**Column-mounted shot blasting robot**

**Who needs it, and why**
- Integrators who equip closed blast rooms for large steel fabrications. Today a man in a suit holds the nozzle.
- The robot is an arm on a column that travels along one side of the room.

**What it must do**
- Carry 25 kg of nozzle and filled hose (250 N) against 400 N of jet thrust.
- Blast upright faces from 0.5 to 5 m above the floor, 2.5 m or more from the column's turning axis.
- Travel at least 3.2 m and turn through at least 160°.
- Point the jet at front, sides, top and underside of the work, and back behind an edge.
- Travel and lift at 0.25 m/s or more.
- Keep the nozzle within 20 mm of its path.

**The site**
- Floor strip 7 m long and 2 m deep for all but the arm; clear height 7.2 m.
- Walls and roof carry no load. The concrete floor does.
- At most 4.1 t installed.
- Erected with a crane and hand tools; no machining on site.
- Steel shot of 0.8 mm and up, flying and lying everywhere, with its dust.

**Connections**
- 400 V three-phase, from a cabinet outside the room. Motors, switches and connectors IP65.
- Nozzle of 19 mm bore at 10 bar, with 50 mm coarse thread; blast hose of 1.5 inch, 55 mm outside, from the floor.

**Safety and service**
- Neither a power failure nor the failure of any one part of the lift's drive may drop the arm.
- The drives near the floor come out with the machine standing.

**Volume and maker**
- 20 a year.
- A mid-sized machine builder with cutting, forming, welding, machining and painting, and suppliers of castings, forgings, gears, mouldings, heat treatment and electronics.

# The design

**What the jet and the room ask**

The worst case is the arm stretched level, with the jet thrusting the same way as gravity: 400 + 250 = 650 N at the nozzle. Estimated masses are 280 kg for the lifting carriage with its shoulder, 150 kg for the upper arm, 55 kg for the forearm and 35 kg for the head. About 2.5 t travels. The running gaps before the arm's output seals must be finer than 0.8 mm shot; I take 0.5 mm.

**1. One floor rail, and a beam to hold the top**

Arm and jet tip the column with about 7 kN m. A carriage on two floor rails could stand that. But with a gauge of 1.2 m, 1 mm of shot under one wheel moves a nozzle 5.6 m up by 4.7 mm, and one rail would lie where the shot falls. So two wheels run on one rail, and an overhead beam guides the column's head with about 7 / 6 = 1.2 kN. The walls carry nothing, so the beam stands on two posts of 250 x 250 x 8. At the right-hand end of travel the column stands 455 beyond the nearer post. That post then takes 1.3 kN, and the column's head gives by about 7 mm.

**2. Rack drive for travel**

Accelerating 2.5 t at 0.5 m/s² takes 1.25 kN; with jet and hose it is 1.9 kN. A driven wheel bears about 12 kN and at friction 0.1 grips with only 1.2 kN. A pinion in a module 6 rack doesn't slip: 1 kW through 60:1 gives 2.8 kN at 0.31 m/s. The teeth face sideways so that no shot lies in them, and a plough and two brushes clear the rack before the mesh.

**3. The whole column slews**

Turning only the arm would put a ring of 85 kg and its drive on the lift, about 1 kN more to hoist. With the column turning, the arm's weight also always loads the guides from the same side. A four-point ball ring with 122 inner teeth carries the column. The sideways jet asks 400 N x 2.84 m = 1.1 kN m; 1 kW through 160:1 and 122/20 gives 2.4 kN m.

The 5.6 m column fits none of our mills. Its disc is plumbed on three jack screws and bedded in 3 mm of epoxy, which needs no machining on site.

**4. Lift by two belts, without a counterweight**

A counterweight of some 520 kg would bring 3.65 t to about 4.2 t, over the limit. A screw or chain 4 m long would need grease, in which shot sticks. Two steel-cord toothed belts, 55 wide, run behind the guides. Carriage, arm, payload and jet ask about 5.8 kN; 2.5 kW through 80:1 gives 8 kN at 0.28 m/s. Each belt bears about 11 kN, so either alone carries the rated pull.

- A sprung switch on each belt finds a slack or parted one.
- A wedge safety gear on each guide acts if power fails, or if a draw-wire encoder disagrees with the motor.

Twelve cam rollers grip two hardened guides of 70 x 20. Main rollers 466 apart take about 7 kN m: 7 / 0.466 / 2 = 7.5 kN each. Shims on eight ledges behind each guide set it straight. The ledges leave gaps of 70, through which a 52 roller draws out.

**5. Arm joints held on both sides**

A shoulder on one bearing would put every sideways load through the reducer. Here forks straddle the housing: the reducer's output drives one, and a stub axle in a spherical roller bearing carries the other.

| Joint | Needs | Rated |
|---|---|---|
| Shoulder | 650 N x 2.45 m + arm about 2.5 kN m = 4.1 kN m | 4.3 kN m |
| Elbow | 650 N x 1.42 m + forearm and head about 645 N m = 1.57 kN m | 1.6 kN m |
| Roll | jet 400 N x 0.159 m + hose at its end 250 N x 0.212 m = 117 N m, plus the head's own unbalance of under 35 kg x 0.1 m, or 34 N m: 151 N m | 175 N m |
| Swing | jet 400 N x 0.062 m + hose at its end 250 N x 0.153 m = 63 N m | 130 N m |

Twelve M16 on a circle of 200 hold the shoulder fork by friction: 12 x 115 kN x 0.15 x 0.1 m = 21 kN m, against a peak of 9.

**6. Two wrist axes**

With one wrist axis the jet would stay in one plane or on one cone. Roll through 360° and swing through 270° let it meet any face and point back. The roll drive is hollow, so the head's cable runs along the axis.

**7. Shot: slope, gap, then seal**

- A shield, disc or collar leaves a gap of only 0.5 before the output seals of shoulder, elbow, roll and swing.
- Forearm, head and switch box are gasketed, with steel limiters that stop the foam at 2 of its 3 mm.
- The head's cover is 4 mm wear steel of 450 HB, as it is nearest the rebound.
- A sloping roof with brushes covers the lift drive.

**8. Cables**

Each motor has one hybrid cable. Two conduits hang in loops between column and lifting carriage and plug in at both ends. Over slew and roll the cables lie slack between two grips: at worst 180° over 1.5 m, or 120° a metre, for a grade that takes 180°.

**Making, at 20 a year**

- Patterns and moulds don't pay. Frame and arm are laser-cut S355 and S235, folded and welded.
- The seats of shoulder, elbow and roll reducers are cut after welding and stress relief, each with its bore in one set-up, since welding pulls them out of true.
- Shafts, wheels and the roll hub are turned from 42CrMo4 and ground at their seats. One hobbed, case-hardened pinion serves travel and slew.
- Bought: servos, reducers, slewing ring, guides, rack, rail, beam, bearings, belts, safety gears, connectors, nozzle.

**Assembly**

1. Anchor soles and posts; lay rail and rack.
2. Set the floor carriage on the rail with its ring and drives, just left of the right-hand post and on packing under its end plates.
3. Lower the column into its epoxy and bolt it down. Bolt the brace to it and to the post; only then does the crane let go. Slide the lift drive in from behind.
4. Lower the lifting carriage in from above; fit crown, idlers and belts. Clamp the belts with the carriage down.
5. Fit the top carriage, then the beam, whose upright slots set it parallel to the rail. Only then does the brace come off the column; it hangs on the post from then on.
6. Fit shoulder, upper arm, forearm, head and nozzle.

On its one rail the column would need a second crane or props until the beam is in. So a brace, a flat bar of 110 x 8, bolts it to the post beside it, 3.29 m up. The weight behind the rail tips the column with at most 3 kN m, and I allow 1 kN for a knock at its head, 5.9 m above the rail: (3 + 5.9) / 3.18 = 2.8 kN. Four M8 at each end hold 4 x 15 kN x 0.15 = 9 kN by friction. The post's foot then sees about 9 kN m, against 8 in service. The brace's slots take up the play between column and post, and lie under the plate of the column's right-hand hook, which is unscrewed for this and then put back.

For service, the travel drive slides out backward with its pinion, the slew drive comes out downward, and the lift drive leaves through the hatch.

**Check against the brief**

| Target | Verdict |
|---|---|
| 25 kg and 400 N | Not shown yet: the sums above put the shoulder at 95% and the elbow at 98% of their ratings, but from estimated masses. The arm must be weighed before release, and if it is too heavy, the shoulder needs a larger motor or the elbow a larger reducer; then to be tested |
| Heights 0.5 to 5 m | Met: about 0.2 to 5.6 m with the jet level |
| Reach 2.5 m | Met: at least 2.8 m at heights from 0.5 to 5 m |
| Travel 3.2 m, turn 160° | Met: 3.58 m between end switches, 180° |
| Jet on every side, and back | Roll and swing reach it; how the hose follows round the head is to be tested |
| 0.25 m/s | Met: 0.31 travel, 0.28 lift |
| Path within 20 mm | Not shown: the posts' 7 mm, the bend of column and arm, and the play of gears and rollers must first be added up; then to be tested |
| Strip 7 x 2 m, height 7.2 m | Met: 6.22 x 1.8 m, 6.5 m to the post tops. With lift and shoulder at their upper ends, the forearm pointed upright would reach about 7.3 m, so the controller must bar that |
| 4.1 t | 3.65 t estimated, but 2.5 t travelling and 1.4 t of posts, beam and track make 3.9 t; to be added up part by part, and weighed |
| One crane and hand tools, no machining | Met: no machining on site, and until the beam is in the brace holds the column, with 9 kN against 2.8, so that the one crane is free for the other lifts |
| 0.8 mm shot | Gaps met at the arm's output seals. The slewing ring's rim leaves 7 mm over the deck cover, so its lip seals and all wear are to be tested; if shot gets past them, a brush strip must close that gap |
| 400 V, IP65 | Met by the bought units |
| Nozzle and hose | Met: 19 mm bore, 12 bar, 50 mm coarse thread; 1.5 inch hose, 55 mm outside |
| No drop | Belts and gears provided; catching on dry guides to be tested |
| Low drives come out | Met |

Weak spots that stay open:
- The elbow has almost no reserve, so a heavier hose needs a larger reducer.
- The posts' bend uses up part of the path tolerance. If the whole sum passes 20 mm, they need a larger section.
- The upper shoulder stops meet the forks close to the axis and may see about 165 kN between them, so they butt on the housing's flange instead of hanging on their screws. The same force comes back through the reducer's output bearing and the stub axle's. Shared evenly, that is 82 kN on a 22206 with a static rating of about 60. So the stops must move further from the axis or the stub's bearing must grow, and the reducer's must still be checked.

design.py (build123d, millimetres) builds the pieces and their assembly, and ends with product, the parts list, where each made piece names the folder of its shop programs. Its other words: bodies: what moves as one, the first standing still; joins: how the copies of a body hold; joints: a tree, each at 0 in the pose drawn; stops: copies that meet at the end of a range; loops: pins that close a linkage; couples: gears, screws, belts and cables; cables: drawn only; order: each copy with the way it comes from, and how far; show: about six seconds of the product at work; stands: false if it is held, hung or bolted down; mounted: what a wall, door or bench holds; slack: loose by nature, but captive; along: threaded on before the wire is fixed; yearly: how many are made in a year; spec: the ratings, loads, sizes and flows of such a product; drives: what moves each axis; tools: tool points with their payload; unit: two parts of one bought reducer or screw. Part 1 of 6:

FILE: design.py
"""Column-mounted shot blasting robot: travel, slew, lift, shoulder, elbow, head roll and nozzle swing."""

import math
from collections import namedtuple
from functools import cache

from build123d import *


def polar(r, angle):
    return (r * math.cos(math.radians(angle)), r * math.sin(math.radians(angle)))


def circle_of(pcd, count, start=0):
    return [polar(pcd / 2, start + 360 * k / count) for k in range(count)]


def grid(us, vs):
    return [(u, v) for u in us for v in vs]


def both(size):
    return (size, -size)


def at(origin, z, x=None):
    return Location(Plane(origin, z_dir=z, x_dir=x))


def side(x):
    """A plate drawn in y and z, whose thickness runs from x toward +x."""
    return Location(Plane.YZ.offset(x))


def front(y):
    """A plate drawn in x and z, whose thickness runs from y toward -y."""
    return Location(Plane.XZ.offset(-y))


def on(frame, points, z=0):
    return [frame * Pos(u, v, z) for u, v in points]


def under(frame, points, z=0):
    return [place * FLIP for place in on(frame, points, z)]


HERE, FLIP, TURN = Location(), Rot(180, 0, 0), Rot(0, 0, 180)
HANDS = (HERE, TURN)
UP, DOWN = (Align.CENTER, Align.CENTER, Align.MIN), (Align.CENTER, Align.CENTER, Align.MAX)

# ---- Shop standards
PITCH = {3: 0.5, 4: 0.7, 5: 0.8, 6: 1, 8: 1.25, 10: 1.5, 12: 1.75, 14: 2, 16: 2, 18: 1, 20: 1.5, 23: 1}  # from M18 on they are fine
CLEAR = {3: 3.4, 4: 4.5, 5: 5.5, 6: 6.6, 8: 9, 10: 11, 12: 13.5, 14: 16, 16: 17.5}
HEAD = {3: 5.5, 4: 7, 5: 8.5, 6: 10, 8: 13, 10: 16, 12: 18, 14: 21, 16: 24}
COUNTERBORE = {6: 11, 8: 15, 10: 18, 12: 20}
SHEET, LEAD_IN, RUN, SLIP, TIGHT = 3, 1, 0.05, 0.02, 0.02
EDGE_BREAK = 0.25  # on cut edges that lie open to the hand
LUG, LUG_H, BAR = 25, 20, 30
KEY_W, KEY_H, KEY_L, LONG_KEY_L, KEY_SEAT, KEY_HUB, KEY_CORNER = 12, 8, 45, 100, 5, 3.3, 0.5  # DIN 6885 A
SHAFT, WASHER_D, WASHER_T = 40, 56, 7
SPLINES, SPLINE_BORE, SPLINE_D, SPLINE_W = 8, 36, 42, 7  # ISO 14, 8 x 36 x 42
SPLINE_FLANK_PLAY, SPLINE_TIP_PLAY = 0.08, 0.2  # a side, off the shaft (H11/d10 and H10/a11), so that only the ground bore centres the pinion
SWITCH_D, SWITCH_L, SWITCH_NUT = 18, 60, 4
ROLLER_D, ROLLER_W, ROLLER_COLLAR, ROLLER_STUD, ROLLER_GAP = 52, 24, 24, 20, 1  # cam follower KRE 52
UNIT_W, UNIT_H, UNIT_SUNK, UNIT_FOOT, UNIT_SCREW, UNIT_HOLES = 130, 51, 2, 15, 14, grid(both(51), both(51))  # flange bearing UCF 208
UNIT_GRUBS = [Rot(0, 0, turn) * at((SHAFT / 2 + 8, 0, 44), (1, 0, 0)) for turn in both(60)]
SOCKET_D, SOCKET_BORE, SOCKET_L, CABLE_HOLE, TRUNK_HOLE, NECK_H, GLAND_L = 54, 44, 130, 32, 42, 30, 22
BUSH_L, BUSH_BORE, BUSH_RIM, BUSH_SQUEEZE, SOCKET_SQUEEZE = 14, 26, 3, 0.18, 2.2
GASKET_T, GASKET_GAP, GASKET_HOLE, LIMITER_D = 3, 2, 13.5, 14  # foam, squeezed by a third: a steel limiter round each screw keeps the gap
CONDUIT, BUNDLE, HOSE, TRUNK, FLOOR_TRUNK = 38, 50, 55, 34, 28
LEAD, THIN_LEAD, WIRE = 13, 11.5, 5  # hybrid servo cables of 4 x 1.5 and 4 x 0.75 mm2, and sensor cable
LOOP_THREAD, LOOP_PITCH, LOOP_HOLE, LOOP_THREAD_L, LOOP_NUT = 47, 25.4 / 16, 47.5, 16, 6  # conduit fitting Pg 36; a plug passes its hole beside a lead
PORT_T, PORT_THREAD, PORT_THREAD_L, PORT_H, PORT_TAIL, PORT_Y = 8, 20, 12, 20, 30, 45  # panel sockets M20 x 1.5, at both ends of the hanging loops
LEAD_PORTS, WIRE_PORT = grid((-68, -30, 30, 68), [PORT_Y]), (0, 20)  # elbow, shoulder, swing and roll; the rail catches
LEAD_CLIP_Y, LEAD_CLIP_Z, LEAD_CLIP_T = 18, 11, 2

# ---- Track
RAIL_X, RAIL_L, RAIL_H, RAIL_HEAD, RAIL_FOOT, RAIL_TOE = -3200, 6000, 94, 51, 94, 9  # light rail, 22 kg/m
MODULE, PINION_TEETH, PINION_W, BACKLASH = 6, 20, 50, 0.3  # one pinion serves travel and slew
TOOTH, SPLINE_L = MODULE * math.pi, PINION_W - 0.5
RACK_TEETH, RACK_Y, RACK_W, RACK_SUNK, RACK_PLAY = 104, 105, 60, 16, 1  # two lengths behind the rail, with the teeth sideways so that no shot lies in them
SOLE_T, SOLE_COUNT, SOLE_PITCH, CLIP_Y, CLIP_H = 12, 7, RACK_TEETH * TOOTH / 2, 66, 20
SOLE_X = [RAIL_X + RAIL_L / 2 + (k - SOLE_COUNT // 2) * SOLE_PITCH for k in range(SOLE_COUNT)]
RACK_X, RACK_SCREW_Y, RACK_SCREW_X = SOLE_X[SOLE_COUNT // 2], RACK_Y + 22, (60, 120)
RACK_HOLES = [(half + hand * x, RACK_SCREW_Y) for half in both(SOLE_PITCH) for hand in both(1) for x in (RACK_SCREW_X[1], *(SOLE_PITCH - x for x in RACK_SCREW_X))]
RAIL_TOP = SOLE_T + RAIL_H
STOP_T, STOP_H, STOP_RIB_T, STOP_RIB_Y = 20, 310, 12, -30  # the rib stands clear of the floor anchor's nut and its spanner
FLAG_X, FLAG_Y, FLAG_L, FLAG_H = (SOLE_X[1] + 130, SOLE_X[5] - 130), -130, 80, 60  # each is seen 55 before its buffer meets the stop
BEAM_Y, BEAM_Z, BEAM_W, BEAM_H, BEAM_FLANGE = 560, 6120, 300, 150, 9  # HN 300 x 150, lying flat
POST, POST_WALL, POST_H, POST_HEAD_H, POST_X, POST_FOOT_T = 250, 8, 5800, 680, (1190, -3080), 20
POST_Y = BEAM_Y + BEAM_W + POST / 2
BEAM_BOLTS, BEAM_SLOT, BEAM_WASHER_T = grid(both(80), (BEAM_Z + 32, BEAM_Z + BEAM_H - 32)), 20, 2.5  # upright slots set the beam parallel to the rail

# ---- Floor carriage
DECK_X, DECK_END, DECK_R, DECK_Z, DECK_T = 910, 185, 517, 380, 20
DECK_TOP = DECK_Z + DECK_T
FLANK = math.degrees(math.atan2(DECK_END, DECK_X) + math.acos(DECK_R / math.hypot(DECK_X, DECK_END)))
DECK_APEX = DECK_R / math.sin(math.radians(FLANK))
SKIRT_Z, COVER_Z = 85, DECK_TOP + LUG_H
SKIRT_TOP = COVER_Z + SHEET
SKIRT_SCREWS = [Rot(0, 0, -90 + hand * turn) * at((DECK_R, hand * run, DECK_Z + DECK_T / 2), (1, 0, 0))
                for hand, turn, run in [(1, 0, 0), *((h, 20, 0) for h in both(1)), *((h, 90 - FLANK, 160 + 190 * k) for h in both(1) for k in range(4))]]
END_T, WEB_Y, WEB_T, WEB_Z, RIB_X = 15, 60, 15, 110, 270
WEB_WAY, RIB_WAY = (170, 290), (290, 290)
TRAVEL_AT, SHELF_BACK = (RACK_X + 14 * TOOTH, RACK_Y + RACK_W + MODULE * (PINION_TEETH / 2 - 1) + RACK_PLAY), 330
TRAVEL_PINION_Z = SOLE_T + RACK_W + 2
PLOUGH_T, PLOUGH_Z, PLOUGH_BACK, PLOUGH_TIP, PLOUGH_GAP = 4, SOLE_T + 4, 100, RACK_Y - 10, 2  # it levels the shot 8 below the pinion's teeth
PLOUGH_HOLES = grid((*both(45), *both(80)), [WEB_Z - WEB_T / 2])
RACK_BRUSHES, RACK_BRUSH_HOLES = [Pos(TRAVEL_AT[0] + x, 0, WEB_Z - WEB_T) for x in both(130)], grid([0], (RACK_Y + 15, RACK_Y + 45))
HOLD_DOWN_X, HOLD_DOWN_T, HOLD_DOWN_Z = both(840), 25, (130, 180)
END_X = DECK_X + END_T
WHEEL_X, WHEEL_D, WHEEL_SEAT, WHEEL_HALF, WHEEL_PLAY, WHEEL_SHRINK = 640, 200, 45, 42, 1, 0.07
AXLE_Z = RAIL_TOP + WHEEL_D / 2
AXLE_END = WEB_Y + WEB_T + UNIT_H + 2
BUFFER_Y, BUFFER_Z, BUFFER_POST, BUFFER_L = -50, 255, 125, 105
SCRAPER_T, SCRAPER_W, SCRAPER_BAR, SCRAPER_WALL, SCRAPER_Z = 10, 360, 50, 4, 160
SCRAPER_HOLES = [(-150 + 60 * k, SCRAPER_Z) for k in range(6)]
EYE_HOLES = grid((-126, 48), [323])  # take lifting eyes, and are blanked by screws
FLAP_Y, FLAP_T, FLAP_X = -120, 8, (845, 885)
FLAP_HOLES = [(hand * x, FLAP_Y) for hand in both(1) for x in FLAP_X]
COVER_HOLES = grid(both(865), [-FLAP_Y]) + grid(both(540), both(290)) + grid(both(170), both(469))
BUNDLE_FOOT, BUNDLE_HOLE = (425, 328), 60
COVER_SEAM = math.degrees(math.atan2(BUNDLE_FOOT[1], BUNDLE_FOOT[0]))
TAB, TAB_T = 60, 6
TRAVEL_RANGE = [RAIL_X + END_X + BUFFER_POST + BUFFER_L, RAIL_X + RAIL_L - END_X - BUFFER_POST - BUFFER_L]

# ---- Slewing ring and disc
RING_D, RING_RACE, RING_H, RING_STEP = 916, 844, 56, 11.5  # four-point ball ring with inner teeth
RING_TEETH, PINION_ANGLE = 122, -120
PINION_AT = polar(MODULE * (RING_TEETH - PINION_TEETH) / 2, PINION_ANGLE)
PINION_Z = DECK_Z + 12
RING_SKIM, DECK_SEAT, GROUT_T, GROUT_BORE = 2, (830, 930), 3, 756  # the ring stands on a milled seat, and the column on it in a bed of epoxy
RING_Z = DECK_TOP - RING_SKIM
FIXTURE_HOLES = circle_of(600, 4)  # hold the deck for milling, and then drain the ring
OUTER_BOLTS, INNER_HOLES = circle_of(884, 24), circle_of(798, 24, 90)
INNER_BOLTS, JACK_HOLES, JACK_L = INNER_HOLES[1:], circle_of(798, 3, 37.5), 30  # the first screw is sunk under the lift drive
DISC_D, DISC_T, DISC_Z, RIM_T, RIM_H = 980, 25, RING_Z + RING_H + GROUT_T, 4, 52
DISC_TOP = DISC_Z + DISC_T
RIM_LUGS = [Rot(0, 0, 360 * (k + 0.5) / 16) * Pos(DISC_D / 2 - RIM_T - LUG / 2 - 0.2, 0) for k in range(16)]
SLEW_SWITCH = (200, 0)
SLEW_STOP, DOG_Y, DOG_W, DOG_L, DOG_H = 92, 305, 40, 50, 52  # the controller keeps to 90
BUMP_D, BUMP_H = 50, 40
SLEW_BUMPER = at((0, 0, BUMP_D / 2 + 3), (1, 0, 0))
SLEW_STOPS = [Rot(0, 0, hand * SLEW_STOP) * at((-hand * (DOG_W / 2 + BUMP_H), DOG_Y, DECK_TOP), (0, 0, 1), (hand, 0, 0)) for hand in both(1)]

# ---- Column
COLUMN_X, COLUMN_Y, COLUMN_TOP = 260, 70, 6025
TUBE_W, TUBE_D, TUBE_WALL, PLUG_T, PLUG_SUNK = 80, 250, 8, 20, 6
GAP_X, TUBE_X, TUBE_Y = COLUMN_X - TUBE_W, COLUMN_X - TUBE_W / 2, COLUMN_Y + TUBE_D / 2
PLUG_HOLES = grid([0], both(75))
GUIDE_X, GUIDE_Y, GUIDE_W, GUIDE_T, GUIDE_Z, GUIDE_L = 107, 175, 70, 20, 3415, 4820
LEDGE_W, LEDGE_T, LEDGE_L, LEDGE_PITCH, SHIM_T, STRIP_W, STRIP_T = 45, 25, 530, 600, 1, 30, 12  # a roller draws out through the gap between two ledges
LEDGE_Z, LEDGE_HOLES = [GUIDE_Z + LEDGE_PITCH * (k - 3.5) for k in range(8)], [LEDGE_PITCH / 4 * (k - 1.5) for k in range(4)]
GUIDE_SCREW_X, GUIDE_HOLES = 160, [z + v for z in LEDGE_Z for v in LEDGE_HOLES]
BACK_Y, BACK_T, BACK_Z, BACK_TOP, DUCT_Y = 288, 6, 800, 5810, 438
PANEL_W, PANEL_Z, PANEL_H, PANEL_X = 208, 1095, 765, both(70)  # it passes between the belts and between the guides
PANEL_HOLES, PANEL_SEAT = grid(PANEL_X, [PANEL_Z + PANEL_H - drop for drop in (20, 130)]), 12  # its screws lie above the lowered carriage, and its foot stands in two clips
DUCT_Z, HATCH_Z, HATCH_X, HATCH_W, HATCH_T = 1600, DISC_TOP + 20, TUBE_X, 40, 8  # the hatch bares the lift drive and the belt clamps, and shot drains under it
HATCH_ROWS = [HATCH_Z + 40 + k * (DUCT_Z - HATCH_Z - 80) / 4 for k in range(5)]
WELL, WELL_L = Pos(0, 130, DISC_TOP + 393) * Rot(10, 0, 0), 160  # a roof over the lift drive, which sheds shot onto the foot cover
WELL_HOLES, BRUSH_W, BRUSH_L = grid(both(GAP_X - LUG / 2), (30, 110)), 67, 22
DUCT_RUN_Y, STAY_Z = 375, 5725
LIFT_SWITCHES = [(0, 1040), (0, 5690)]
GUSSET_T, FOOT_Y, FOOT_SLOPE = 20, -303, 41
FOOT = Pos(0, FOOT_Y, DISC_TOP) * Rot(FOOT_SLOPE, 0, 0)
FOOT_X = COLUMN_X - GUSSET_T - LUG / 2
FOOT_BAR_HOLES, FOOT_LUG_HOLES = grid((-FOOT_X, 0, FOOT_X), [58]), grid(both(FOOT_X), (230, 410))
HOOK_Z, HOOK_T, HOOK_D, HOOK_REACH, HOOK_R, HOOK_DROP = 3320, 6, 16, 150, 24, 70
HOOK_HOLES = grid(both(48), (8, -68))
BRACE_T, BRACE_L, BRACE_Z, BRACE_HOLES = 8, POST_Y - TUBE_Y, HOOK_Z - 30, grid(both(38), both(38))  # level with the hook's holes, which it uses on the column
BRACE_SEAT = at((-POST / 2, 0, BRACE_Z), (-1, 0, 0), (0, 0, -1))  # on a post, where it hangs down when not in use
ROD_D, ROD_R, ROD_Y, ROD_Z, ROD_DROP = 12, 18, (92, 333), 1000, 36  # the hanging bundle can be tied back to it
JUNCTION_W, JUNCTION_H, JUNCTION_D, JUNCTION_WALL, JUNCTION_Z = 200, 400, 80, 8, 3900  # the hanging loops plug in here, behind the duct
JUNCTION, JUNCTION_FLOOR = at((0, DUCT_Y, JUNCTION_Z), (0, 1, 0), (-1, 0, 0)), JUNCTION_Z - JUNCTION_H / 2
JUNCTION_HOLES, JUNCTION_OUTLETS = grid(both(JUNCTION_W / 2 - JUNCTION_WALL - LUG / 2), (-140, 10, 160)), (-49, 49)
JUNCTION_PORTS, HAND_HOLE = Pos(0, DUCT_Y, JUNCTION_FLOOR + 160) * Rot(0, 180, 0), (85, JUNCTION_Z + 10, JUNCTION_Z + 180)
STOP_Z, STOP_FLANGE, BUMP_X, BUMP_Y = (5785, 925), 12, 40, 228
STOP_HOLES, STOP_PAD_T = grid((-55, 0, 55), [-42]), 20
STOP_FRAMES = (Pos(0, 0, STOP_Z[0]), Pos(0, 0, STOP_Z[1]) * Rot(0, 180, 0))

# ---- Lift drive
PULLEY_Y, PULLEY_X, PULLEY_W, PULLEY_D, PULLEY_TEETH, BELT_PITCH = 337, 100, 65, 140, 32, 14  # HTD 14M
BELT_W, BELT_T, IDLER_Z = 55, 5, 5895  # two belts share the lift's peak, and either alone bears its rated pull
BELT_X, BELT_Y = PULLEY_X + PULLEY_W / 2, PULLEY_Y - PULLEY_D / 2
HANGER_T, BRIDGE_Z, BRIDGE_T = 15, 5978, 20
HANGER_X = PULLEY_X - UNIT_H
SLEEVE_D, SLEEVE_BORE = 52, SHAFT + 0.5
TENSION_HOLES = grid(both(76), (PULLEY_Y - 50, PULLEY_Y + 50))
BRUSHES = grid(both(BELT_X), [(BELT_Y - BELT_T / 2 - WELL.position.Y) / math.cos(math.radians(WELL.orientation.X))])
WINDOW_X, WINDOW_W, WINDOW_HOLES = 130, 88, grid(both(38), both(142))
ENCODER_AT, ENCODER_W, ENCODER_H, ENCODER_HOLES, DRAW_WIRE_Y = (120, 205), 80, 90, grid([0], both(25)), 235
BEARER, BEARER_WALL, BEARER_L, BEARER_Z = 90, 5, 190, 865
BELT_SWITCH_X, BELT_SWITCH_W, BELT_SWITCH_H, BELT_SWITCH_HOLES = 68, 40, 76, grid(both(15), both(30))  # limit switch EN 50041
FEELER_DROP, FEELER_L, FEELER_D, FEELER_SHAFT, FEELER_OUT = 56, 40, 19, 8, 57
LIFT_CLIP = Pos(148, 40, DISC_TOP + LUG_H) * Rot(0, 0, 90)

# ---- Column head and top carriage
CROWN_T = 20
CROWN_TOP = COLUMN_TOP + CROWN_T
CAP_APEX, CAP_END, CAP_R, CAP_BAND, CAP_Z, CAP_LOW_X = -160, 62, 60, 50, 5788, 178
CAP_ANGLE = math.degrees(math.atan2(CAP_END - CAP_APEX, COLUMN_X))
CAP_LOW_APEX = CAP_END - CAP_LOW_X * math.tan(math.radians(CAP_ANGLE))
CAP_SHELL_TOP = COLUMN_TOP - CAP_BAND - 1
CAP_RIDGE = Vector(0, CAP_LOW_APEX - CAP_APEX, CAP_Z - CAP_SHELL_TOP).normalized()
CAP_SCREWS = [Pos(0, CAP_APEX, COLUMN_TOP - LUG / 2) * Rot(0, 0, hand * CAP_ANGLE) * at((hand * run, 0, 0), (0, -1, 0), (1, 0, 0)) for hand in both(1) for run in (70, 190, 305)]
PIVOT_D, PIVOT_H, PIVOT_SEAT, PIVOT_CAP_T, PIVOT_BOLTS, PIVOT_CAP_BOLTS = 176, 51.5, 15, 12, circle_of(144, 6), circle_of(144, 6, 30)
PIVOT_BEARING, PIN_NECK, PIN_FLANGE, PIN_BOLTS = (60, 110, 36.5), 72, 12, circle_of(98, 6)  # 3212-2RS
HOOD_Z, HOOD_H, HOOD_DECK_T, HOOD_X, HOOD_BACK = 6112, 153, 10, 477, 542
HOOD_PATH = [(HOOD_X, HOOD_BACK), (HOOD_X, 426, 12), (228, 242, 500), (0, -354, 109), (-228, 242, 500), (-HOOD_X, 426, 12), (-HOOD_X, HOOD_BACK)]
HOOD_LID_Z = HOOD_Z + HOOD_H - SHEET
HOOD_HOLES = grid((-440, -150, 150, 440), [HOOD_BACK - LUG / 2])
HOOD_FLANK = math.degrees(math.atan2(HOOD_PATH[2][0], HOOD_PATH[2][1] - HOOD_PATH[3][1]))
HOOD_LUGS = on(HERE, HOOD_HOLES) + [Pos(0, HOOD_PATH[3][1]) * Rot(0, 0, -hand * HOOD_FLANK) * Pos(-hand * LUG / 2, 370) for hand in both(1)]
WING_X, WING_Y, WING_BACK, WING_T = 600, 452, 665, 20
WING_Z = HOOD_Z - WING_T
WING_PLAY, KEEPER_X, KEEPER_Y = 0.75, both(300), BEAM_Y + BEAM_FLANGE + 6  # a rolled flange is not straighter than this
WING_ROLLERS = grid(both(540), (BEAM_Y - ROLLER_D / 2 - WING_PLAY, BEAM_Y + BEAM_FLANGE + ROLLER_D / 2 + WING_PLAY))
BUNDLE_HEAD, BUNDLE_TIES = (340, 500), (5943, 5849, 5688, 5559, 5390)
BOX_X, BOX_W, BOX_Y, BOX_D, BOX_H, BOX_T, BOX_FRAME_T = 80, 280, 487, 100, 160, 4, 10
BOX = Pos(BOX_X, 0, WING_Z)
BOX_HOLES = grid(both(BOX_W / 2 - BOX_T - LUG / 2), (-LUG / 2, BOX_T + LUG / 2 - BOX_H))
EARTH = BOX * at((100, BOX_Y + LUG_H, -100), (0, 1, 0), (-1, 0, 0))
INLET_X, INLET_T, INLET_HOLES = both(62), 6, grid(both(51.5), both(16))  # bulkhead housing, size 16 B
BOX_OUTLETS = grid([BOX_X + x for x in INLET_X], [511])
BOARD_W, BOARD_H, BOARD_T, BOARD_POST, BOARD_AT = 110, 70, 1.6, 10, (-35, -75)
BOARD_HOLES = grid(both(BOARD_W / 2 - 5), both(BOARD_H / 2 - 5))
BOARD_TERMINALS = [(0, -25), *grid((-33, -11, 11, 33), [25])]  # to the inlet, and to the four switches
BOARD = BOX * at((BOARD_AT[0], BOX_Y + BOARD_POST, BOARD_AT[1]), (0, 1, 0), (-1, 0, 0))

# ---- Lifting carriage
SLED_Y, SLED_T, SLED_X, SLED_Z, SLED_TOP, SLED_TAIL = 118, 20, 150, 4540, 5076, 4420
RUNNER_X, RUNNER_T, RUNNER_BACK, TAIL_Y, CROSS_H, STRIKER_T = 104, 20, 250, 205, 60, 12
STRIKER_RISE = 120  # the low striker's post runs over the cross plate and this far up the sled plate
MAIN_ROLLERS = grid((GUIDE_Y - ROLLER_D / 2 - RUN, GUIDE_Y + GUIDE_T + ROLLER_D / 2 + RUN), (SLED_Z + 35, SLED_TOP - 35))
CROSS_Y, CROSS_Z = GUIDE_Y + GUIDE_T / 2 - ROLLER_W / 2 - ROLLER_GAP, (SLED_TOP + CROSS_H / 2, SLED_Z - CROSS_H / 2)
SIDE_ROLLERS = grid(both(GUIDE_X - ROLLER_D / 2 - RUN), [0])
SLED_MID = (SLED_Z + SLED_TOP) / 2
CLAMP_W, CLAMP_H, CLAMP_T, CLAMP_HOLES = 86, 240, 10, grid(both(34), (-90, -30, 30, 90))
GUIDE_MID = GUIDE_Y + GUIDE_T / 2
CATCH_W, CATCH_H, CATCH_REACH, CATCH_BACK, CATCH_HOLES = 90, 130, 132, 30, grid(both(45), both(80))
WIPER_T, WIPER_PLATE_T, WIPER_HOLES = 4, SHEET, grid((76, 96), [CROSS_Y - RUNNER_T / 2])
WEDGE_X, WEDGE_T, WEDGE_NOSE, LID_T = 112, 8, -25, 4
HORN_Y, HORN_Z, HORN_T, WEDGE_INLET_Y, WEDGE_OUTLET_Z = -20, 4925, 8, 12, 4625
SLED_CABLE_Z, WEDGE_PORTS = SLED_MID - 95, Pos(0, SLED_Y - SLED_T, 4770) * TURN
LIFT_FLAG_W, LIFT_FLAG_L = 40, 100  # each end switch stays made from at least 55 before its bumper until that is squashed flat
GUARD_Y = 55
LIFT_RANGE = [STOP_Z[1] + BUMP_H - SLED_TAIL, STOP_Z[0] - BUMP_H - SLED_TOP]
WINDOWS = grid(both(WINDOW_X), [SLED_MID + LIFT_RANGE[0]])  # the belt clamps stand here with the carriage down

# ---- Arm: in a link's frame x runs along the link, y is up and z points to the drive side
SHOULDER_AT, DROOP, UPPER_L = (0, -385, 4445), 45, 1030
ARM = Pos(*SHOULDER_AT) * Rot(DROOP, 0, 0) * at((0, 0, 0), (-1, 0, 0), (0, -1, 0))
ELBOW = ARM * Pos(UPPER_L, 0, 0)
FORE = ELBOW * Rot(0, 0, DROOP)
FORK_T, FORK_GAP, PILOT = 15, 5, 25
SEAT_SKIM, SEAT_PLAY = 2, 2  # each reducer's flange lies in a seat that is faced with its bore after welding
SHIELD_SUNK, SHIELD_WALL, FELT_W, FELT_T = 7, 5, 6, 4  # a ring and a felt stand before the output seals of shoulder and elbow
SHOULDER_STOPS, ELBOW_STOP = (-71.5, 92), 114  # the controller keeps to -70 and 90, and to 112.5
BLOCK_L, BLOCK_W, BLOCK_T, BLOCK_RUN, BLOCK_SCREW, BLOCK_HOLES = 70, 40, 20, 125, 12, grid(both(20), [0])
HOUSE_Z, HOUSE_BACK, HOUSE_FRONT, HOUSE_TOP, HOUSE_LOW, CREASE, HOUSE_NECK = 128, -320, 169, 195, -227, -148, 142
CHEEK_T, LID_CHEEK_T, FLANGE_T = 20, 12, 20
ROOF_ANGLE = math.degrees(math.atan2(HOUSE_TOP - HOUSE_NECK, CREASE - HOUSE_BACK))
ROOF = Pos(HOUSE_BACK, HOUSE_NECK) * Rot(0, 0, ROOF_ANGLE)
HOUSE_BARS = [Pos(150, HOUSE_TOP - BAR / 2), ROOF * Pos(28, -BAR / 2), Pos(-110, HOUSE_TOP - BAR / 2), *(Pos(x, HOUSE_LOW + BAR / 2) * TURN for x in (140, -298, -110))]
BAR_HOLES = (-65, 0, 65)
PAD_HOLES = grid((-290, -215), [50])
CHEEK_BLOCKS, CHEEK_SCREW, CHEEK_DOWEL, DOWEL_D, DOWEL_L = [Pos(HOUSE_BACK + BAR / 2, y) for y in (83, -160)], (0, 14), (0, -14), 8, 24
WEDGE_KNEE, WEDGE_HEEL = ((p.Y, p.Z) for p in ((ARM * Pos(HOUSE_BACK - FLANGE_T, y)).position for y in (140, -250)))
WEDGE_SLOPE = math.degrees(math.atan2(SLED_TOP - WEDGE_KNEE[1], WEDGE_NOSE - WEDGE_KNEE[0]))
WEDGE_LID, WEDGE_LID_L = Pos(0, *WEDGE_KNEE) * Rot(WEDGE_SLOPE, 0, 0), math.dist(WEDGE_KNEE, (WEDGE_NOSE, SLED_TOP))
WEDGE_ROWS = (24, WEDGE_LID_L - 38)
WEDGE_LUGS = grid(both(WEDGE_X - WEDGE_T - LUG / 2), [WEDGE_LID_L / 2])
WEDGE_HOLES = grid((-85, 0, 85), WEDGE_ROWS) + WEDGE_LUGS
HUB_BEARING, HUB_ABUTMENT, HUB_FLOAT = (30, 62, 25), 40, 1  # sealed spherical rollers, whose outer ring floats in the hub
STUB_D = HUB_BEARING[1]  # the idle fork passes over the bearing, and the shank fills its bore but for a gap finer than the shot
STUB_FLANGE_D, STUB_FLANGE, STUB_BOLTS = 96, 8, circle_of(80, 4, 45)
STUB_L = LID_CHEEK_T + FORK_GAP + FORK_T + HUB_FLOAT
HUB_D, HUB_H, HUB_BORE, HUB_BOLTS, HUB_WASHER_T = 96, 32, STUB_D + 1, circle_of(79, 8), 6
UPPER_Z, UPPER_Y, UPPER_WALL, UPPER_BEND, UPPER_START, UPPER_SEAM, ROOT_T, SEAT_T = 90, 125, 5, 8, 365, 640, 20, 15
UPPER_END, UPPER_SPLIT = UPPER_L + UPPER_Y, UPPER_L + 65
CRANK, CRANK_R, FORK_END = (285, 400), 30, 615
ROOT_HOLES, ROOT_CABLE, EYE_X, EYE_T, EYE_L = grid((435, 580), both(92)), (475, 35), 490, 8, 70
ELBOW_LID_HOLES = grid((665, 880, 1130), both(UPPER_Y - LUG / 2))
ELBOW_DOWELS, DRAIN_HOLES = grid([770], both(UPPER_Y - LUG / 2)), grid([-75], both(65))
FORE_Z, FORE_Y, FORE_WALL, FORE_BEND, FORE_START, FORE_END, NOSE_T, FORE_PAD_T = 87, 83, 4, 6, 215, 840, 25, 8
NOSE_BACK, NOSE_HOLES = FORE_END + SEAT_SKIM - NOSE_T, grid([62], both(70))  # these hold the forearm for boring, and are then blanked
FORE_IN_Y, FORE_IN_Z = FORE_Y - FORE_WALL, FORE_Z - FORE_WALL
FORE_RIM = FORE_IN_Y - GASKET_GAP
FORE_HOLES, FORE_CABLE, FORE_FORK_END, FORE_FORK_R = grid((310, 430), both(48)), (370, 0), 455, 70
FORE_BARS, FORE_LID_Z = (245, 480), both(55)
FORE_LID_HOLES = grid((*FORE_BARS, NOSE_BACK + NOSE_T / 2), FORE_LID_Z)
SHOULDER_BLOCK = Rot(0, 0, SHOULDER_STOPS[0]) * Pos(BLOCK_RUN, -UPPER_Y - UPPER_WALL - BLOCK_W / 2)
ELBOW_BLOCKS = [Pos(UPPER_L, 0) * Rot(0, 0, hand * ELBOW_STOP) * Pos(BLOCK_RUN, hand * (FORE_FORK_R + BLOCK_W / 2)) for hand in both(1)]

# ---- Wrist
NOSE = FORE * side(FORE_END)
ROLL_BEARING, ROLL_RECESS, ROLL_BORE, ROLL_SEAL, ROLL_GAP = (80, 120, 16), 4, 108, (95, 115, 12), 55  # crossed rollers RB 8016
ROLL_RING_D, ROLL_RING_H, ROLL_RING_BOLTS, ROLL_PILOT, ROLL_CABLE, HEAD_PILOT = 150, 44.5, circle_of(135, 6), 36, 30, 44
FLINGER_T, SHOT_GAP = 10, 0.5  # a gap finer than the shot lies before each seal, and only machined faces set it
ROLL_SEAT, ROLL_SHIM_T, HEAD_SKIM = 20, 1, 1  # the roll reducer's seat lies 20 behind the roll ring's
HEAD_START, HEAD_END, HEAD_KNEE, HEAD_BROW, HEAD_BASE_T, HEAD_BACK_T = FORE_END + ROLL_GAP, 1480, 1275, 36, 10, 15
HEAD_FLOOR, HEAD_BACK_Z = HEAD_BASE_T - FORE_Y, FORE_IN_Z - GASKET_GAP
HEAD_PATH = [(HEAD_START, FORE_IN_Y), (HEAD_KNEE, FORE_IN_Y, 60), (HEAD_END - FORE_WALL, HEAD_BROW, 30), (HEAD_END - FORE_WALL, HEAD_FLOOR + GASKET_GAP)]
HEAD_HOLES = grid((945, 1115, 1285, 1440), both(FORE_IN_Z - LUG / 2))
HEAD_RIB_Z, HEAD_RIB_T, HEAD_RIB_L, HEAD_RIB_H = both(50), 6, 150, 130
SWING_X = 1360
SWING, SWING_WEB = FORE * at((SWING_X, HEAD_FLOOR - HEAD_SKIM, 0), (0, -1, 0), (1, 0, 0)), HEAD_BASE_T - 2 * HEAD_SKIM
SWING_CLIP = FORE * at((1190, HEAD_FLOOR + LUG_H, 45), (0, 1, 0), (-1, 0, 0))
SWING_SEAL, SWING_SEAT, SWING_RING_H, SWING_SHAFT_L, SWING_COLLAR, HOLDER_PILOT = (65, 80, 8), 12, 16, 23, 92, 20
HOLDER_T, HOLDER_HUB, NOZZLE_D, NOZZLE_Y, NOZZLE_DROP, SLIT, JAW_W, JAW_DROP, JAW_SCREW = 50, 22, 50, 62, 54, 4, 26, 102, 92
HOLDER_SEAT, NOZZLE_BACK, NOZZLE_TIP, NOZZLE_SLEEVE = 33, -70, 120, 70
COUPLING_AT, COUPLING_HALF = (85, -2160, 1400), 110

# ---- Bought drives, to catalogue sizes. A reducer's output runs along z, and its motor sits on -x.
Servo = namedtuple("Servo", "kw frame length spigot pcd screw shaft shaft_l grams bore", defaults=[0])
SERVOS = {"Travel": Servo(1, 80, 190, 70, 90, 6, 19, 35, 3800), "Slew": Servo(1, 80, 190, 70, 90, 6, 19, 35, 3800),
          "Lift": Servo(2.5, 100, 245, 95, 115, 6, 24, 45, 8000), "Shoulder": Servo(2, 100, 220, 95, 115, 6, 24, 45, 6800),
          "Elbow": Servo(0.75, 80, 165, 70, 90, 6, 19, 35, 3100), "Roll": Servo(0.75, 110, 120, 80, 130, 6, 44, 20, 4200, ROLL_PILOT),
          "Swing": Servo(0.6, 60, 170, 50, 70, 4, 14, 30, 2100)}
SERVO_FLANGE, SERVO_SOCKET, SOCKET_BACK, SERVO_KEY = 10, 16, 20, {44: 6, 24: 8, 19: 6, 14: 5}
PLUG_THREAD, PLUG_GRIP, PLUG_D, PLUG_L = 23, 10, 28, 55  # M23 hybrid connector
WIRE_PLUG_THREAD, WIRE_PLUG_D = 12, 16  # M12 connector
SOCKET_TURN = {"Travel": 180, "Slew": 90, "Lift": 180, "Shoulder": 0, "Elbow": 0, "Swing": 0}  # angled sockets, from the motor's rear; the hollow motor's is straight
Reducer = namedtuple("Reducer", "kind ratio case_grams flange flange_t pilot pilot_h body body_h input_z reach bolts screw out out_h out_bolts out_screw")
FOOT_H, HOLLOW_HALF = 174, 62
LIFT_FOOT_T, LIFT_FOOT_W, LIFT_BOLTS = 16, 180, grid(both(52), both(76))
SCREWED_THROUGH = ("Travel", "Slew", "Lift")  # held by screws through flange or feet, so that they come out with the column standing
PINION_DRIVE = Reducer("right-angle planetary gearbox 450 N m with splined shaft", 160, 13000, 200, 15, 140, 8, 126, 110, -160, 110, circle_of(170, 4, 45), 12, 55, PINION_Z - DECK_Z, [], 0)
REDUCERS = {"Travel": PINION_DRIVE._replace(ratio=60, out_h=WEB_Z - TRAVEL_PINION_Z), "Slew": PINION_DRIVE,
            "Lift": Reducer("foot-mounted bevel-helical hollow-shaft gearbox 600 N m", 80, 19500, 140, 0, 0, 0, 0, 0, 0, 112, LIFT_BOLTS, 12, 60, 0, [], 0),
            "Shoulder": Reducer("cycloidal reducer 4900 N m with bevel input", 840, 22000, 325, 30, 284, CHEEK_T - SEAT_SKIM - SHIELD_SUNK, 284, 103, -155, 90, circle_of(307, 16, 11.25), 10, 250, CHEEK_T - SEAT_SKIM + FORK_GAP, circle_of(200, 12, 15), 16),
            "Elbow": Reducer("cycloidal reducer 1600 N m with bevel input", 900, 11500, 238, 22, 200, SEAT_T - SEAT_SKIM - SHIELD_SUNK, 200, 54, -96, 90, circle_of(221, 16, 11.25), 8, 170, SEAT_T - SEAT_SKIM + FORK_GAP, circle_of(140, 12, 15), 12),
            "Roll": Reducer("hollow-shaft strain wave reducer, size 32, 178 N m, with guard tube", 100, 1500, 150, 14, ROLL_BORE, 8, 120, 44, -62, 0, circle_of(138, 6), 6, 90, ROLL_SEAT - ROLL_RECESS - ROLL_SHIM_T, circle_of(62, 8, 22.5), 8),
            "Swing": Reducer("right-angle planetary flange gearbox 130 N m", 80, 3900, 118, 12, 90, 5, 90, 30, -62, 75, circle_of(109, 8, 22.5), 5, 63, 8, circle_of(50, 4, 45), 6)}
STEM, SWING_PILOT, SWING_DOWEL, SWING_DOWEL_D, SWING_DOWEL_L = 24, 31.5, (0, 25), 6, 40  # the swing flange is ISO 9409-1-50-4-M6
FLANGE_DOWELS, FLANGE_DOWEL_D, FLANGE_DOWEL_L = {"Shoulder": (70, 0), "Elbow": (45, 0)}, 12, 30
DIAMOND_LAND, DIAMOND_W = 2, 9  # these are diamond pins: they clock a fork, and let its two holes stray 0.15 in distance
LIFT_Z = DISC_TOP + FOOT_H
MOUNT = {"Travel": Pos(*TRAVEL_AT, WEB_Z) * FLIP, "Slew": Pos(*PINION_AT, DECK_Z) * TURN, "Lift": side(0) * Pos(PULLEY_Y, LIFT_Z),
         "Shoulder": ARM * Pos(0, 0, HOUSE_Z - CHEEK_T + SEAT_SKIM), "Elbow": ELBOW * Pos(0, 0, UPPER_Z - SEAT_T + SEAT_SKIM), "Roll": NOSE * Pos(0, 0, -ROLL_SEAT) * Rot(0, 0, -90), "Swing": SWING}
SOCKET_SIDE = {"Slew": (0, 0, 1), "Swing": (0, 0, -1)}
SEAT = {axis: at((-r.reach, 0, r.input_z), (1, 0, 0), SOCKET_SIDE.get(axis, (0, -1, 0))) if r.reach else Pos(0, 0, r.input_z) for axis, r in REDUCERS.items()}
MOTOR = {axis: MOUNT[axis] * SEAT[axis] for axis in MOUNT}
HOLDER = SWING * Pos(0, 0, REDUCERS["Swing"].out_h + SWING_SHAFT_L) * at((HOLDER_T / 2, 0, 0), (-1, 0, 0), (0, 1, 0))
NOZZLE = HOLDER * Pos(-NOZZLE_Y, -NOZZLE_DROP, HOLDER_T / 2) * FLIP


# ---- Sketch and feature helpers

def run_of(points, closed):
    """Lines through (x, y) or (x, y, corner radius)."""
    spots, marks = [Vector(p[0], p[1]) for p in points], []
    for k, point in enumerate(points):
        here = spots[k]
        if len(point) < 3:
            marks.append((here,))
            continue
        a, b = (spots[k - 1] - here).normalized(), (spots[(k + 1) % len(spots)] - here).normalized()
        half = math.radians(a.get_angle(b)) / 2
        leg = point[2] / math.tan(half)
        marks.append((here + a * leg, here + (a + b).normalized() * point[2] * (1 / math.sin(half) - 1), here + b * leg))
    lines = [Edge.make_line(a[-1], b[0]) for a, b in zip(marks, marks[1:] + marks[:closed]) if (a[-1] - b[0]).length > 1e-6]
    return lines + [Edge.make_three_point_arc(*m) for m in marks if len(m) == 3]


def outline(*points):
    return Face(Wire(run_of(points, True)))


def mirrored(*points):
    """An outline that is symmetric about its y axis, from its right half."""
    return outline(*points, *((-p[0], *p[1:]) for p in reversed(points) if p[0]))


def beside(points, t):
    """The line that runs t to the left of a folded line."""
    spots = [Vector(p[0], p[1]) for p in points]
    ways = [(b - a).normalized() for a, b in zip(spots, spots[1:])]
    moved = []
    for point, spot, a, b in zip(points, spots, ways[:1] + ways, ways + ways[-1:]):
        spot += Vector(-a.Y - b.Y, a.X + b.X) * (t / (1 + a.dot(b)))
        moved.append((spot.X, spot.Y, *(r - math.copysign(1, a.cross(b).Z) * t for r in point[2:])))
    return moved


def folded(points, t):
    """The section of a sheet that lies to the left of a folded line."""
    return outline(*points, *reversed(beside(points, t)))


def window(u0, u1, v0, v1, r=0):
    return outline(*((u, v, r) if r else (u, v) for u, v in ((u0, v0), (u1, v0), (u1, v1), (u0, v1))))


def hollow_section(w, h, wall):
    return window(-w / 2, w / 2, -h / 2, h / 2, 2 * wall) - window(wall - w / 2, w / 2 - wall, wall - h / 2, h / 2 - wall, wall)


def half_section(*steps, bore=()):
    """A turned piece from its steps (diameter, from, to), outside and inside, with a lead-in on every edge that stands out."""
    points = [(d / 2, z) for d, *ends in steps for z in ends]
    points += [(d / 2, z) for d, *ends in bore for z in ends][::-1] or [(0, steps[-1][2]), (0, steps[0][1])]
    spots, shape = [Vector(*p) for p in points], []
    for k, here in enumerate(spots):
        a, b = spots[k - 1] - here, spots[(k + 1) % len(spots)] - here
        size = LEAD_IN if min(a.length, b.length) > 6 else LEAD_IN / 2
        shape += [here + a.normalized() * size, here + b.normalized() * size] if here.X and a.cross(b).Z < 0 and min(a.length, b.length) > 1.2 else [here]
    return Plane.XZ * outline(*((p.X, p.Y) for p in shape))


def teeth(module, count, thinner, tip=1, root=1.25):
    """Involute teeth of 20 degrees, one of them on +x."""
    pitch, angle = module * count / 2, math.radians(20)
    base, top, low = pitch * math.cos(angle), pitch + module * tip, pitch - module * root
    involute = lambda r: math.sqrt(max((r / base) ** 2 - 1, 0)) - math.acos(min(base / r, 1))
    half = lambda r: math.degrees((module * math.pi / 2 - thinner) / (2 * pitch) + involute(pitch) - involute(r))
    start = max(base, low)
    radii = [start + (top - start) * (k / 5) ** 1.5 for k in range(6)]
    blend = module / 2 if low + module / 2 < start else 0  # the root radius that the hob leaves
    foot = half(low) + math.degrees(blend / low)
    edges = []
    for k in range(count):
        turn, step = 360 * k / count, 360 / count
        for hand in both(1):
            edges.append(Edge.make_spline([Vector(*polar(r, turn + hand * half(r))) for r in radii]))
            if low < start:
                edges.append(Edge.make_line(polar(low + blend, turn + hand * half(low)), polar(start, turn + hand * half(start))))
            if blend:
                edges.append(Edge.make_tangent_arc(polar(low + blend, turn + hand * half(low)), polar(-1, turn + hand * half(low)), polar(low, turn + hand * foot)))
        edges.append(Edge.make_three_point_arc(*(polar(top, turn + f * half(top)) for f in (-1, 0, 1))))
        edges.append(Edge.make_three_point_arc(*(polar(low, turn + a) for a in (foot, step / 2, step - foot))))
    return Face(Wire(edges))


def holes(places, d, depth=None):
    """Through holes, or holes that go depth along -z of their places."""
    with Locations(*places):
        if depth:
            Cylinder(d / 2, depth, align=DOWN, mode=Mode.SUBTRACT)
        else:
            Hole(d / 2)


def break_edges(builder):
    """Chamfers every sharp outside edge."""
    normals = {}
    for face in builder.faces():
        for edge in face.edges():
            normals.setdefault(edge, []).append(face.normal_at(edge @ 0.5))
    chamfer([edge for edge in builder.edges() if normals[edge][0].dot(normals[edge][-1]) < 0.5 and not edge.is_interior], EDGE_BREAK)


def counterbores(places, screw):
    holes(places, CLEAR[screw])
    holes(places, COUNTERBORE[screw], screw + 0.5)


def countersinks(places, screw):
    holes(places, CLEAR[screw])
    with Locations(*places):
        Cone(screw / 2, 1.12 * screw, 0.62 * screw, align=DOWN, mode=Mode.SUBTRACT)


def keyway(bore):
    """Broached through a hub, on +x."""
    extrude(window(0, bore / 2 + KEY_HUB, -KEY_W / 2, KEY_W / 2, KEY_CORNER), amount=200, both=True, mode=Mode.SUBTRACT)


def spline_corners(flank_play=0, tip_play=0):
    """The corners of the straight splines, from inside the bore outward."""
    root, tip, half = SPLINE_BORE / 2 - 2, SPLINE_D / 2 - tip_play, SPLINE_W / 2 - flank_play
    flank = [(root, half), (tip - KEY_CORNER, half), (tip, half - KEY_CORNER)]
    corners = [Vector(u, v).rotate(Axis.Z, 360 * k / SPLINES) for k in range(SPLINES) for u, v in [(u, -v) for u, v in flank] + flank[::-1]]
    return [(p.X, p.Y) for p in corners]


def ring_seat(seat, z):
    extrude(Pos(0, 0, z) * (Face(Wire.make_circle(seat[1] / 2), [Wire.make_circle(seat[0] / 2)])), amount=RING_SKIM, dir=(0, 0, 1), mode=Mode.SUBTRACT)


def key_seat(d, z, length=KEY_L):
    """Milled in a shaft, on +x."""
    extrude(slot(length, KEY_W).moved(key_place(d, z)), amount=KEY_SEAT + 1, mode=Mode.SUBTRACT)


def key_place(d, z, depth=KEY_SEAT):
    return at((d / 2 - depth, 0, z), (1, 0, 0), (0, 0, 1))


def slot(length, width):
    return window(-length / 2, length / 2, -width / 2, width / 2, width / 2)


# ---- Pieces used throughout

def make_lug(hole=8):
    with BuildPart() as lug:
        Box(LUG, LUG, LUG_H, align=DOWN)
        Hole(hole / 2)
    return lug.part


def make_dowel_lug():
    return make_lug(DOWEL_D)


def make_stop_block():
    with BuildPart() as block:
        with BuildSketch():
            RectangleRounded(BLOCK_L, BLOCK_W, 4)
        extrude(amount=BLOCK_T)
        holes(BLOCK_HOLES, CLEAR[BLOCK_SCREW])
    return block.part


def make_end_washer():
    with BuildPart() as washer:
        revolve(half_section((WASHER_D, 0, WASHER_T)))
        countersinks([(0, 0, WASHER_T)], 8)
    return washer.part


def make_conduit_socket():
    with BuildPart() as socket:
        Cylinder(SOCKET_D / 2, SOCKET_L)
        Hole(SOCKET_BORE / 2)
        holes([at((SOCKET_D / 2, 0, 0), (1, 0, 0))], CABLE_HOLE, SOCKET_D / 2)
    return socket.part


def make_socket_neck():
    with BuildPart() as neck:
        with BuildSketch():
            add(hollow_section(40, 40, SHEET))
        extrude(amount=NECK_H)
    return neck.part

def make_port_shelf():
    with BuildPart() as shelf:
        with BuildSketch():
            add(mirrored((88, 0), (88, PORT_Y + 23, 6)))
        extrude(amount=PORT_T, dir=(0, 0, -1))
        holes([*LEAD_PORTS, WIRE_PORT], PORT_THREAD)
    return shelf.part


# ---- Track

def make_sole_plate():
    with BuildPart() as plate:
        with BuildSketch():
            RectangleRounded(340, 360, 10)
        extrude(amount=SOLE_T)
        holes(grid(both(130), both(72)), 19)  # floor anchors
        holes(grid([0], both(CLIP_Y)), 10)
        holes(grid([hand * x for hand in both(1) for x in RACK_SCREW_X], [RACK_SCREW_Y]), 12)
        break_edges(plate)
    return plate.part


def make_end_stop():
    with BuildPart() as stop:
        with BuildSketch():
            add(mirrored((80, 0), (80, STOP_H, 15)))
        extrude(amount=STOP_T)
    return stop.part


def make_stop_rib():
    with BuildPart() as rib:
        with BuildSketch():
            Polygon((0, 0), (80, 0), (80, 20), (15, STOP_H - 20), (0, STOP_H - 20), align=None)
        extrude(amount=STOP_RIB_T)
    return rib.part


def make_travel_flag():
    with BuildPart() as flag:
        Box(FLAG_L, LUG, FLAG_H, align=UP)
    return flag.part


def make_post():
    with BuildPart() as post:
        with BuildSketch(Plane.XY.offset(POST_FOOT_T)):
            add(hollow_section(POST, POST, POST_WALL))
        extrude(amount=POST_H)
        holes(on(BRACE_SEAT, BRACE_HOLES), 8, POST_WALL)
    return post.part


def make_post_head():  # butt-welded on, as the saw takes 6 m
    with BuildPart() as head:
        with BuildSketch(Plane.XY.offset(POST_FOOT_T + POST_H)):
            add(hollow_section(POST, POST, POST_WALL))
        extrude(amount=POST_HEAD_H)
        break_edges(head)
        holes(on(front(-POST / 2), BEAM_BOLTS), CLEAR[12], POST_WALL)
    return head.part


def make_brace():  # bolts the column to the post beside it until the overhead beam is in; its slots take up the play between them
    with BuildPart() as brace:
        with BuildSketch():
            add(window(-55, BRACE_L + 75, -55, 55, 8))
            with Locations(*((BRACE_L + u, HOOK_Z + v - BRACE_Z) for u, v in HOOK_HOLES)):
                SlotOverall(20 + CLEAR[8], CLEAR[8], mode=Mode.SUBTRACT)
        extrude(amount=BRACE_T)
        break_edges(brace)
        holes(BRACE_HOLES, CLEAR[8])
    return brace.part


def make_post_foot():
    with BuildPart() as foot:
        with BuildSketch():
            RectangleRounded(400, 400, 10)
        extrude(amount=POST_FOOT_T)
        holes(grid(both(163), both(163)), 23)  # floor anchors
        break_edges(foot)
    return foot.part


# ---- Floor carriage

def deck_outline(inset=0):
    apex, end = DECK_APEX - inset, DECK_END - inset
    return mirrored((0, -apex, DECK_R - inset), (DECK_X - inset, -end), (DECK_X - inset, end), (0, apex, DECK_R - inset))


def make_deck():
    slew = REDUCERS["Slew"]
    with BuildPart() as deck:
        with BuildSketch():
            add(deck_outline())
            Circle(150, mode=Mode.SUBTRACT)
            with Locations(*grid(both(WHEEL_X), [0])):
                RectangleRounded(280, 90, 20, mode=Mode.SUBTRACT)
        extrude(amount=DECK_T)
        holes(OUTER_BOLTS, CLEAR[16])
        holes(FIXTURE_HOLES, CLEAR[8])
        ring_seat(DECK_SEAT, DECK_T - RING_SKIM)
        holes([PINION_AT], slew.pilot + 1)  # passes the pinion, with play to set the backlash
        holes(on(Pos(*PINION_AT), slew.bolts), slew.screw)
        holes([BUNDLE_FOOT], BUNDLE_HOLE)
        holes([SLEW_SWITCH], SWITCH_D)
        holes([Pos(0, 0, -DECK_Z) * hand * place for hand in HANDS for place in SKIRT_SCREWS], 8, 16)
    return deck.part


def make_web():
    with BuildPart() as web:
        with BuildSketch():
            add(window(-DECK_X, DECK_X, WEB_Z, DECK_Z))
            with Locations(*grid(both(WHEEL_X), [WEB_Z])):
                SlotCenterToCenter(2 * (AXLE_Z - WEB_Z), 56, rotation=90, mode=Mode.SUBTRACT)
        extrude(amount=WEB_T)
        break_edges(web)
        holes([(x + u, AXLE_Z + v) for x in both(WHEEL_X) for u, v in UNIT_HOLES], UNIT_SCREW)
        holes(grid(both(WEB_WAY[0]), [WEB_WAY[1]]), CABLE_HOLE)
        holes(grid(HOLD_DOWN_X, HOLD_DOWN_Z), 10)
        holes(grid(both(400), [260]), 120)  # hand holes
    return web.part


def make_deck_rib():
    with BuildPart() as rib:
        with BuildSketch():
            Polygon((WEB_Y + WEB_T, WEB_Z), (SHELF_BACK, WEB_Z), (430, 250), (430, DECK_Z), (WEB_Y + WEB_T, DECK_Z), align=None)
        extrude(amount=WEB_T / 2, both=True)
        holes([RIB_WAY], TRUNK_HOLE)
    return rib.part


def make_shelf():
    drive, half = REDUCERS["Travel"], RIB_X + WEB_T / 2
    with BuildPart() as shelf:
        with BuildSketch():
            add(window(-half, half, WEB_Y, SHELF_BACK))
            with Locations(TRAVEL_AT):
                Circle(drive.pilot / 2 + 1, mode=Mode.SUBTRACT)  # with play to set the backlash
                Rectangle(drive.out + 5, SHELF_BACK, align=(Align.CENTER, Align.MIN), mode=Mode.SUBTRACT)  # the drive slides out with its pinion on
        extrude(amount=WEB_T)
        break_edges(shelf)
        holes(on(Pos(*TRAVEL_AT), drive.bolts), drive.screw)
        holes([place for brush in RACK_BRUSHES for place in on(brush, RACK_BRUSH_HOLES)], CLEAR[6])
        holes([Pos(0, 0, WEB_T - WEB_Z) * place for place in plough_screws()], 8, 16)
    return shelf.part


def plough_screws():
    return under(front(SHELF_BACK) * Pos(TRAVEL_AT[0], 0), PLOUGH_HOLES)


def make_plough():  # with the shelf as its roof it houses the travel pinion; its wings push the shot off the rack and away from the teeth
    tip, roof = PLOUGH_BACK + SHELF_BACK - PLOUGH_TIP, WEB_Z - WEB_T - SHOT_GAP
    with BuildPart() as plough:
        with BuildSketch(Plane.XY.offset(PLOUGH_Z)):
            add(folded([(-tip, PLOUGH_TIP), (-PLOUGH_BACK, SHELF_BACK, 2 * PLOUGH_T), (PLOUGH_BACK, SHELF_BACK, 2 * PLOUGH_T), (tip, PLOUGH_TIP)], PLOUGH_T))
        extrude(amount=roof - PLOUGH_Z)
        with BuildSketch(Plane.XZ.offset(-SHELF_BACK)):
            add(mirrored((PLOUGH_BACK - 8, roof), (PLOUGH_BACK - 8, WEB_Z + 5, 4)))
        extrude(amount=-PLOUGH_T)
        with Locations(*(Pos(hand * tip, PLOUGH_TIP, SOLE_T + RACK_W + PLOUGH_GAP) * Rot(0, 0, -hand * 45) for hand in both(1))):
            Box(2 * math.sqrt(2) * (RACK_Y + RACK_W + PLOUGH_GAP - PLOUGH_TIP), 4 * PLOUGH_T, RACK_W, align=DOWN, mode=Mode.SUBTRACT)
        break_edges(plough)
        holes(on(front(SHELF_BACK), PLOUGH_HOLES), CLEAR[8], PLOUGH_T)
    return plough.part


def make_hold_down():  # its toe runs 2 under the rail's head, and keeps the wheel from lifting
    face, back = -WEB_Y - WEB_T, -WEB_Y - WEB_T - HOLD_DOWN_T
    with BuildPart() as hook:
        with BuildSketch():
            add(outline((-12, 48), (-12, 74), (-28, 79), (face, 79, 8), (face, 200), (back, 200, 5), (back, 48, 15)))
        extrude(amount=HOLD_DOWN_T / 2, both=True)
        holes([at((back, z, 0), (-1, 0, 0)) for z in HOLD_DOWN_Z], CLEAR[10], HOLD_DOWN_T)
    return hook.part


def make_slew_stop():
    with BuildPart() as stop:
        Box(DOG_W, DOG_L, DOG_H, align=(Align.MAX, Align.CENTER, Align.MIN))
        holes([SLEW_BUMPER], 10, DOG_W)
    return stop.part


def make_slew_dog():
    with BuildPart() as dog:
        Box(DOG_W, DOG_L, DOG_H, align=DOWN)
    return dog.part


def make_end_plate():
    with BuildPart() as plate:
        with BuildSketch():
            add(mirrored((0, RAIL_TOP + 6), (35, RAIL_TOP + 6), (35, SKIRT_Z), (DECK_END + 8, SKIRT_Z), (DECK_END + 8, SKIRT_TOP)))
        extrude(amount=END_T)
        break_edges(plate)
        holes(SCRAPER_HOLES, 8)
        holes(EYE_HOLES, 12)
    return plate.part


def make_skirt():
    x, y = DECK_X - 2, DECK_END + 2 / math.tan(math.radians(FLANK))
    with BuildPart() as skirt:
        with BuildSketch(Plane.XY.offset(SKIRT_Z)):
            add(folded([(x, -y), (0, -DECK_APEX, DECK_R), (-x, -y)], SHEET))
        extrude(amount=SKIRT_TOP - SKIRT_Z)
        break_edges(skirt)
        holes([place * Pos(0, 0, SHEET + 1) for place in SKIRT_SCREWS], CLEAR[8], SHEET + 2)
    return skirt.part
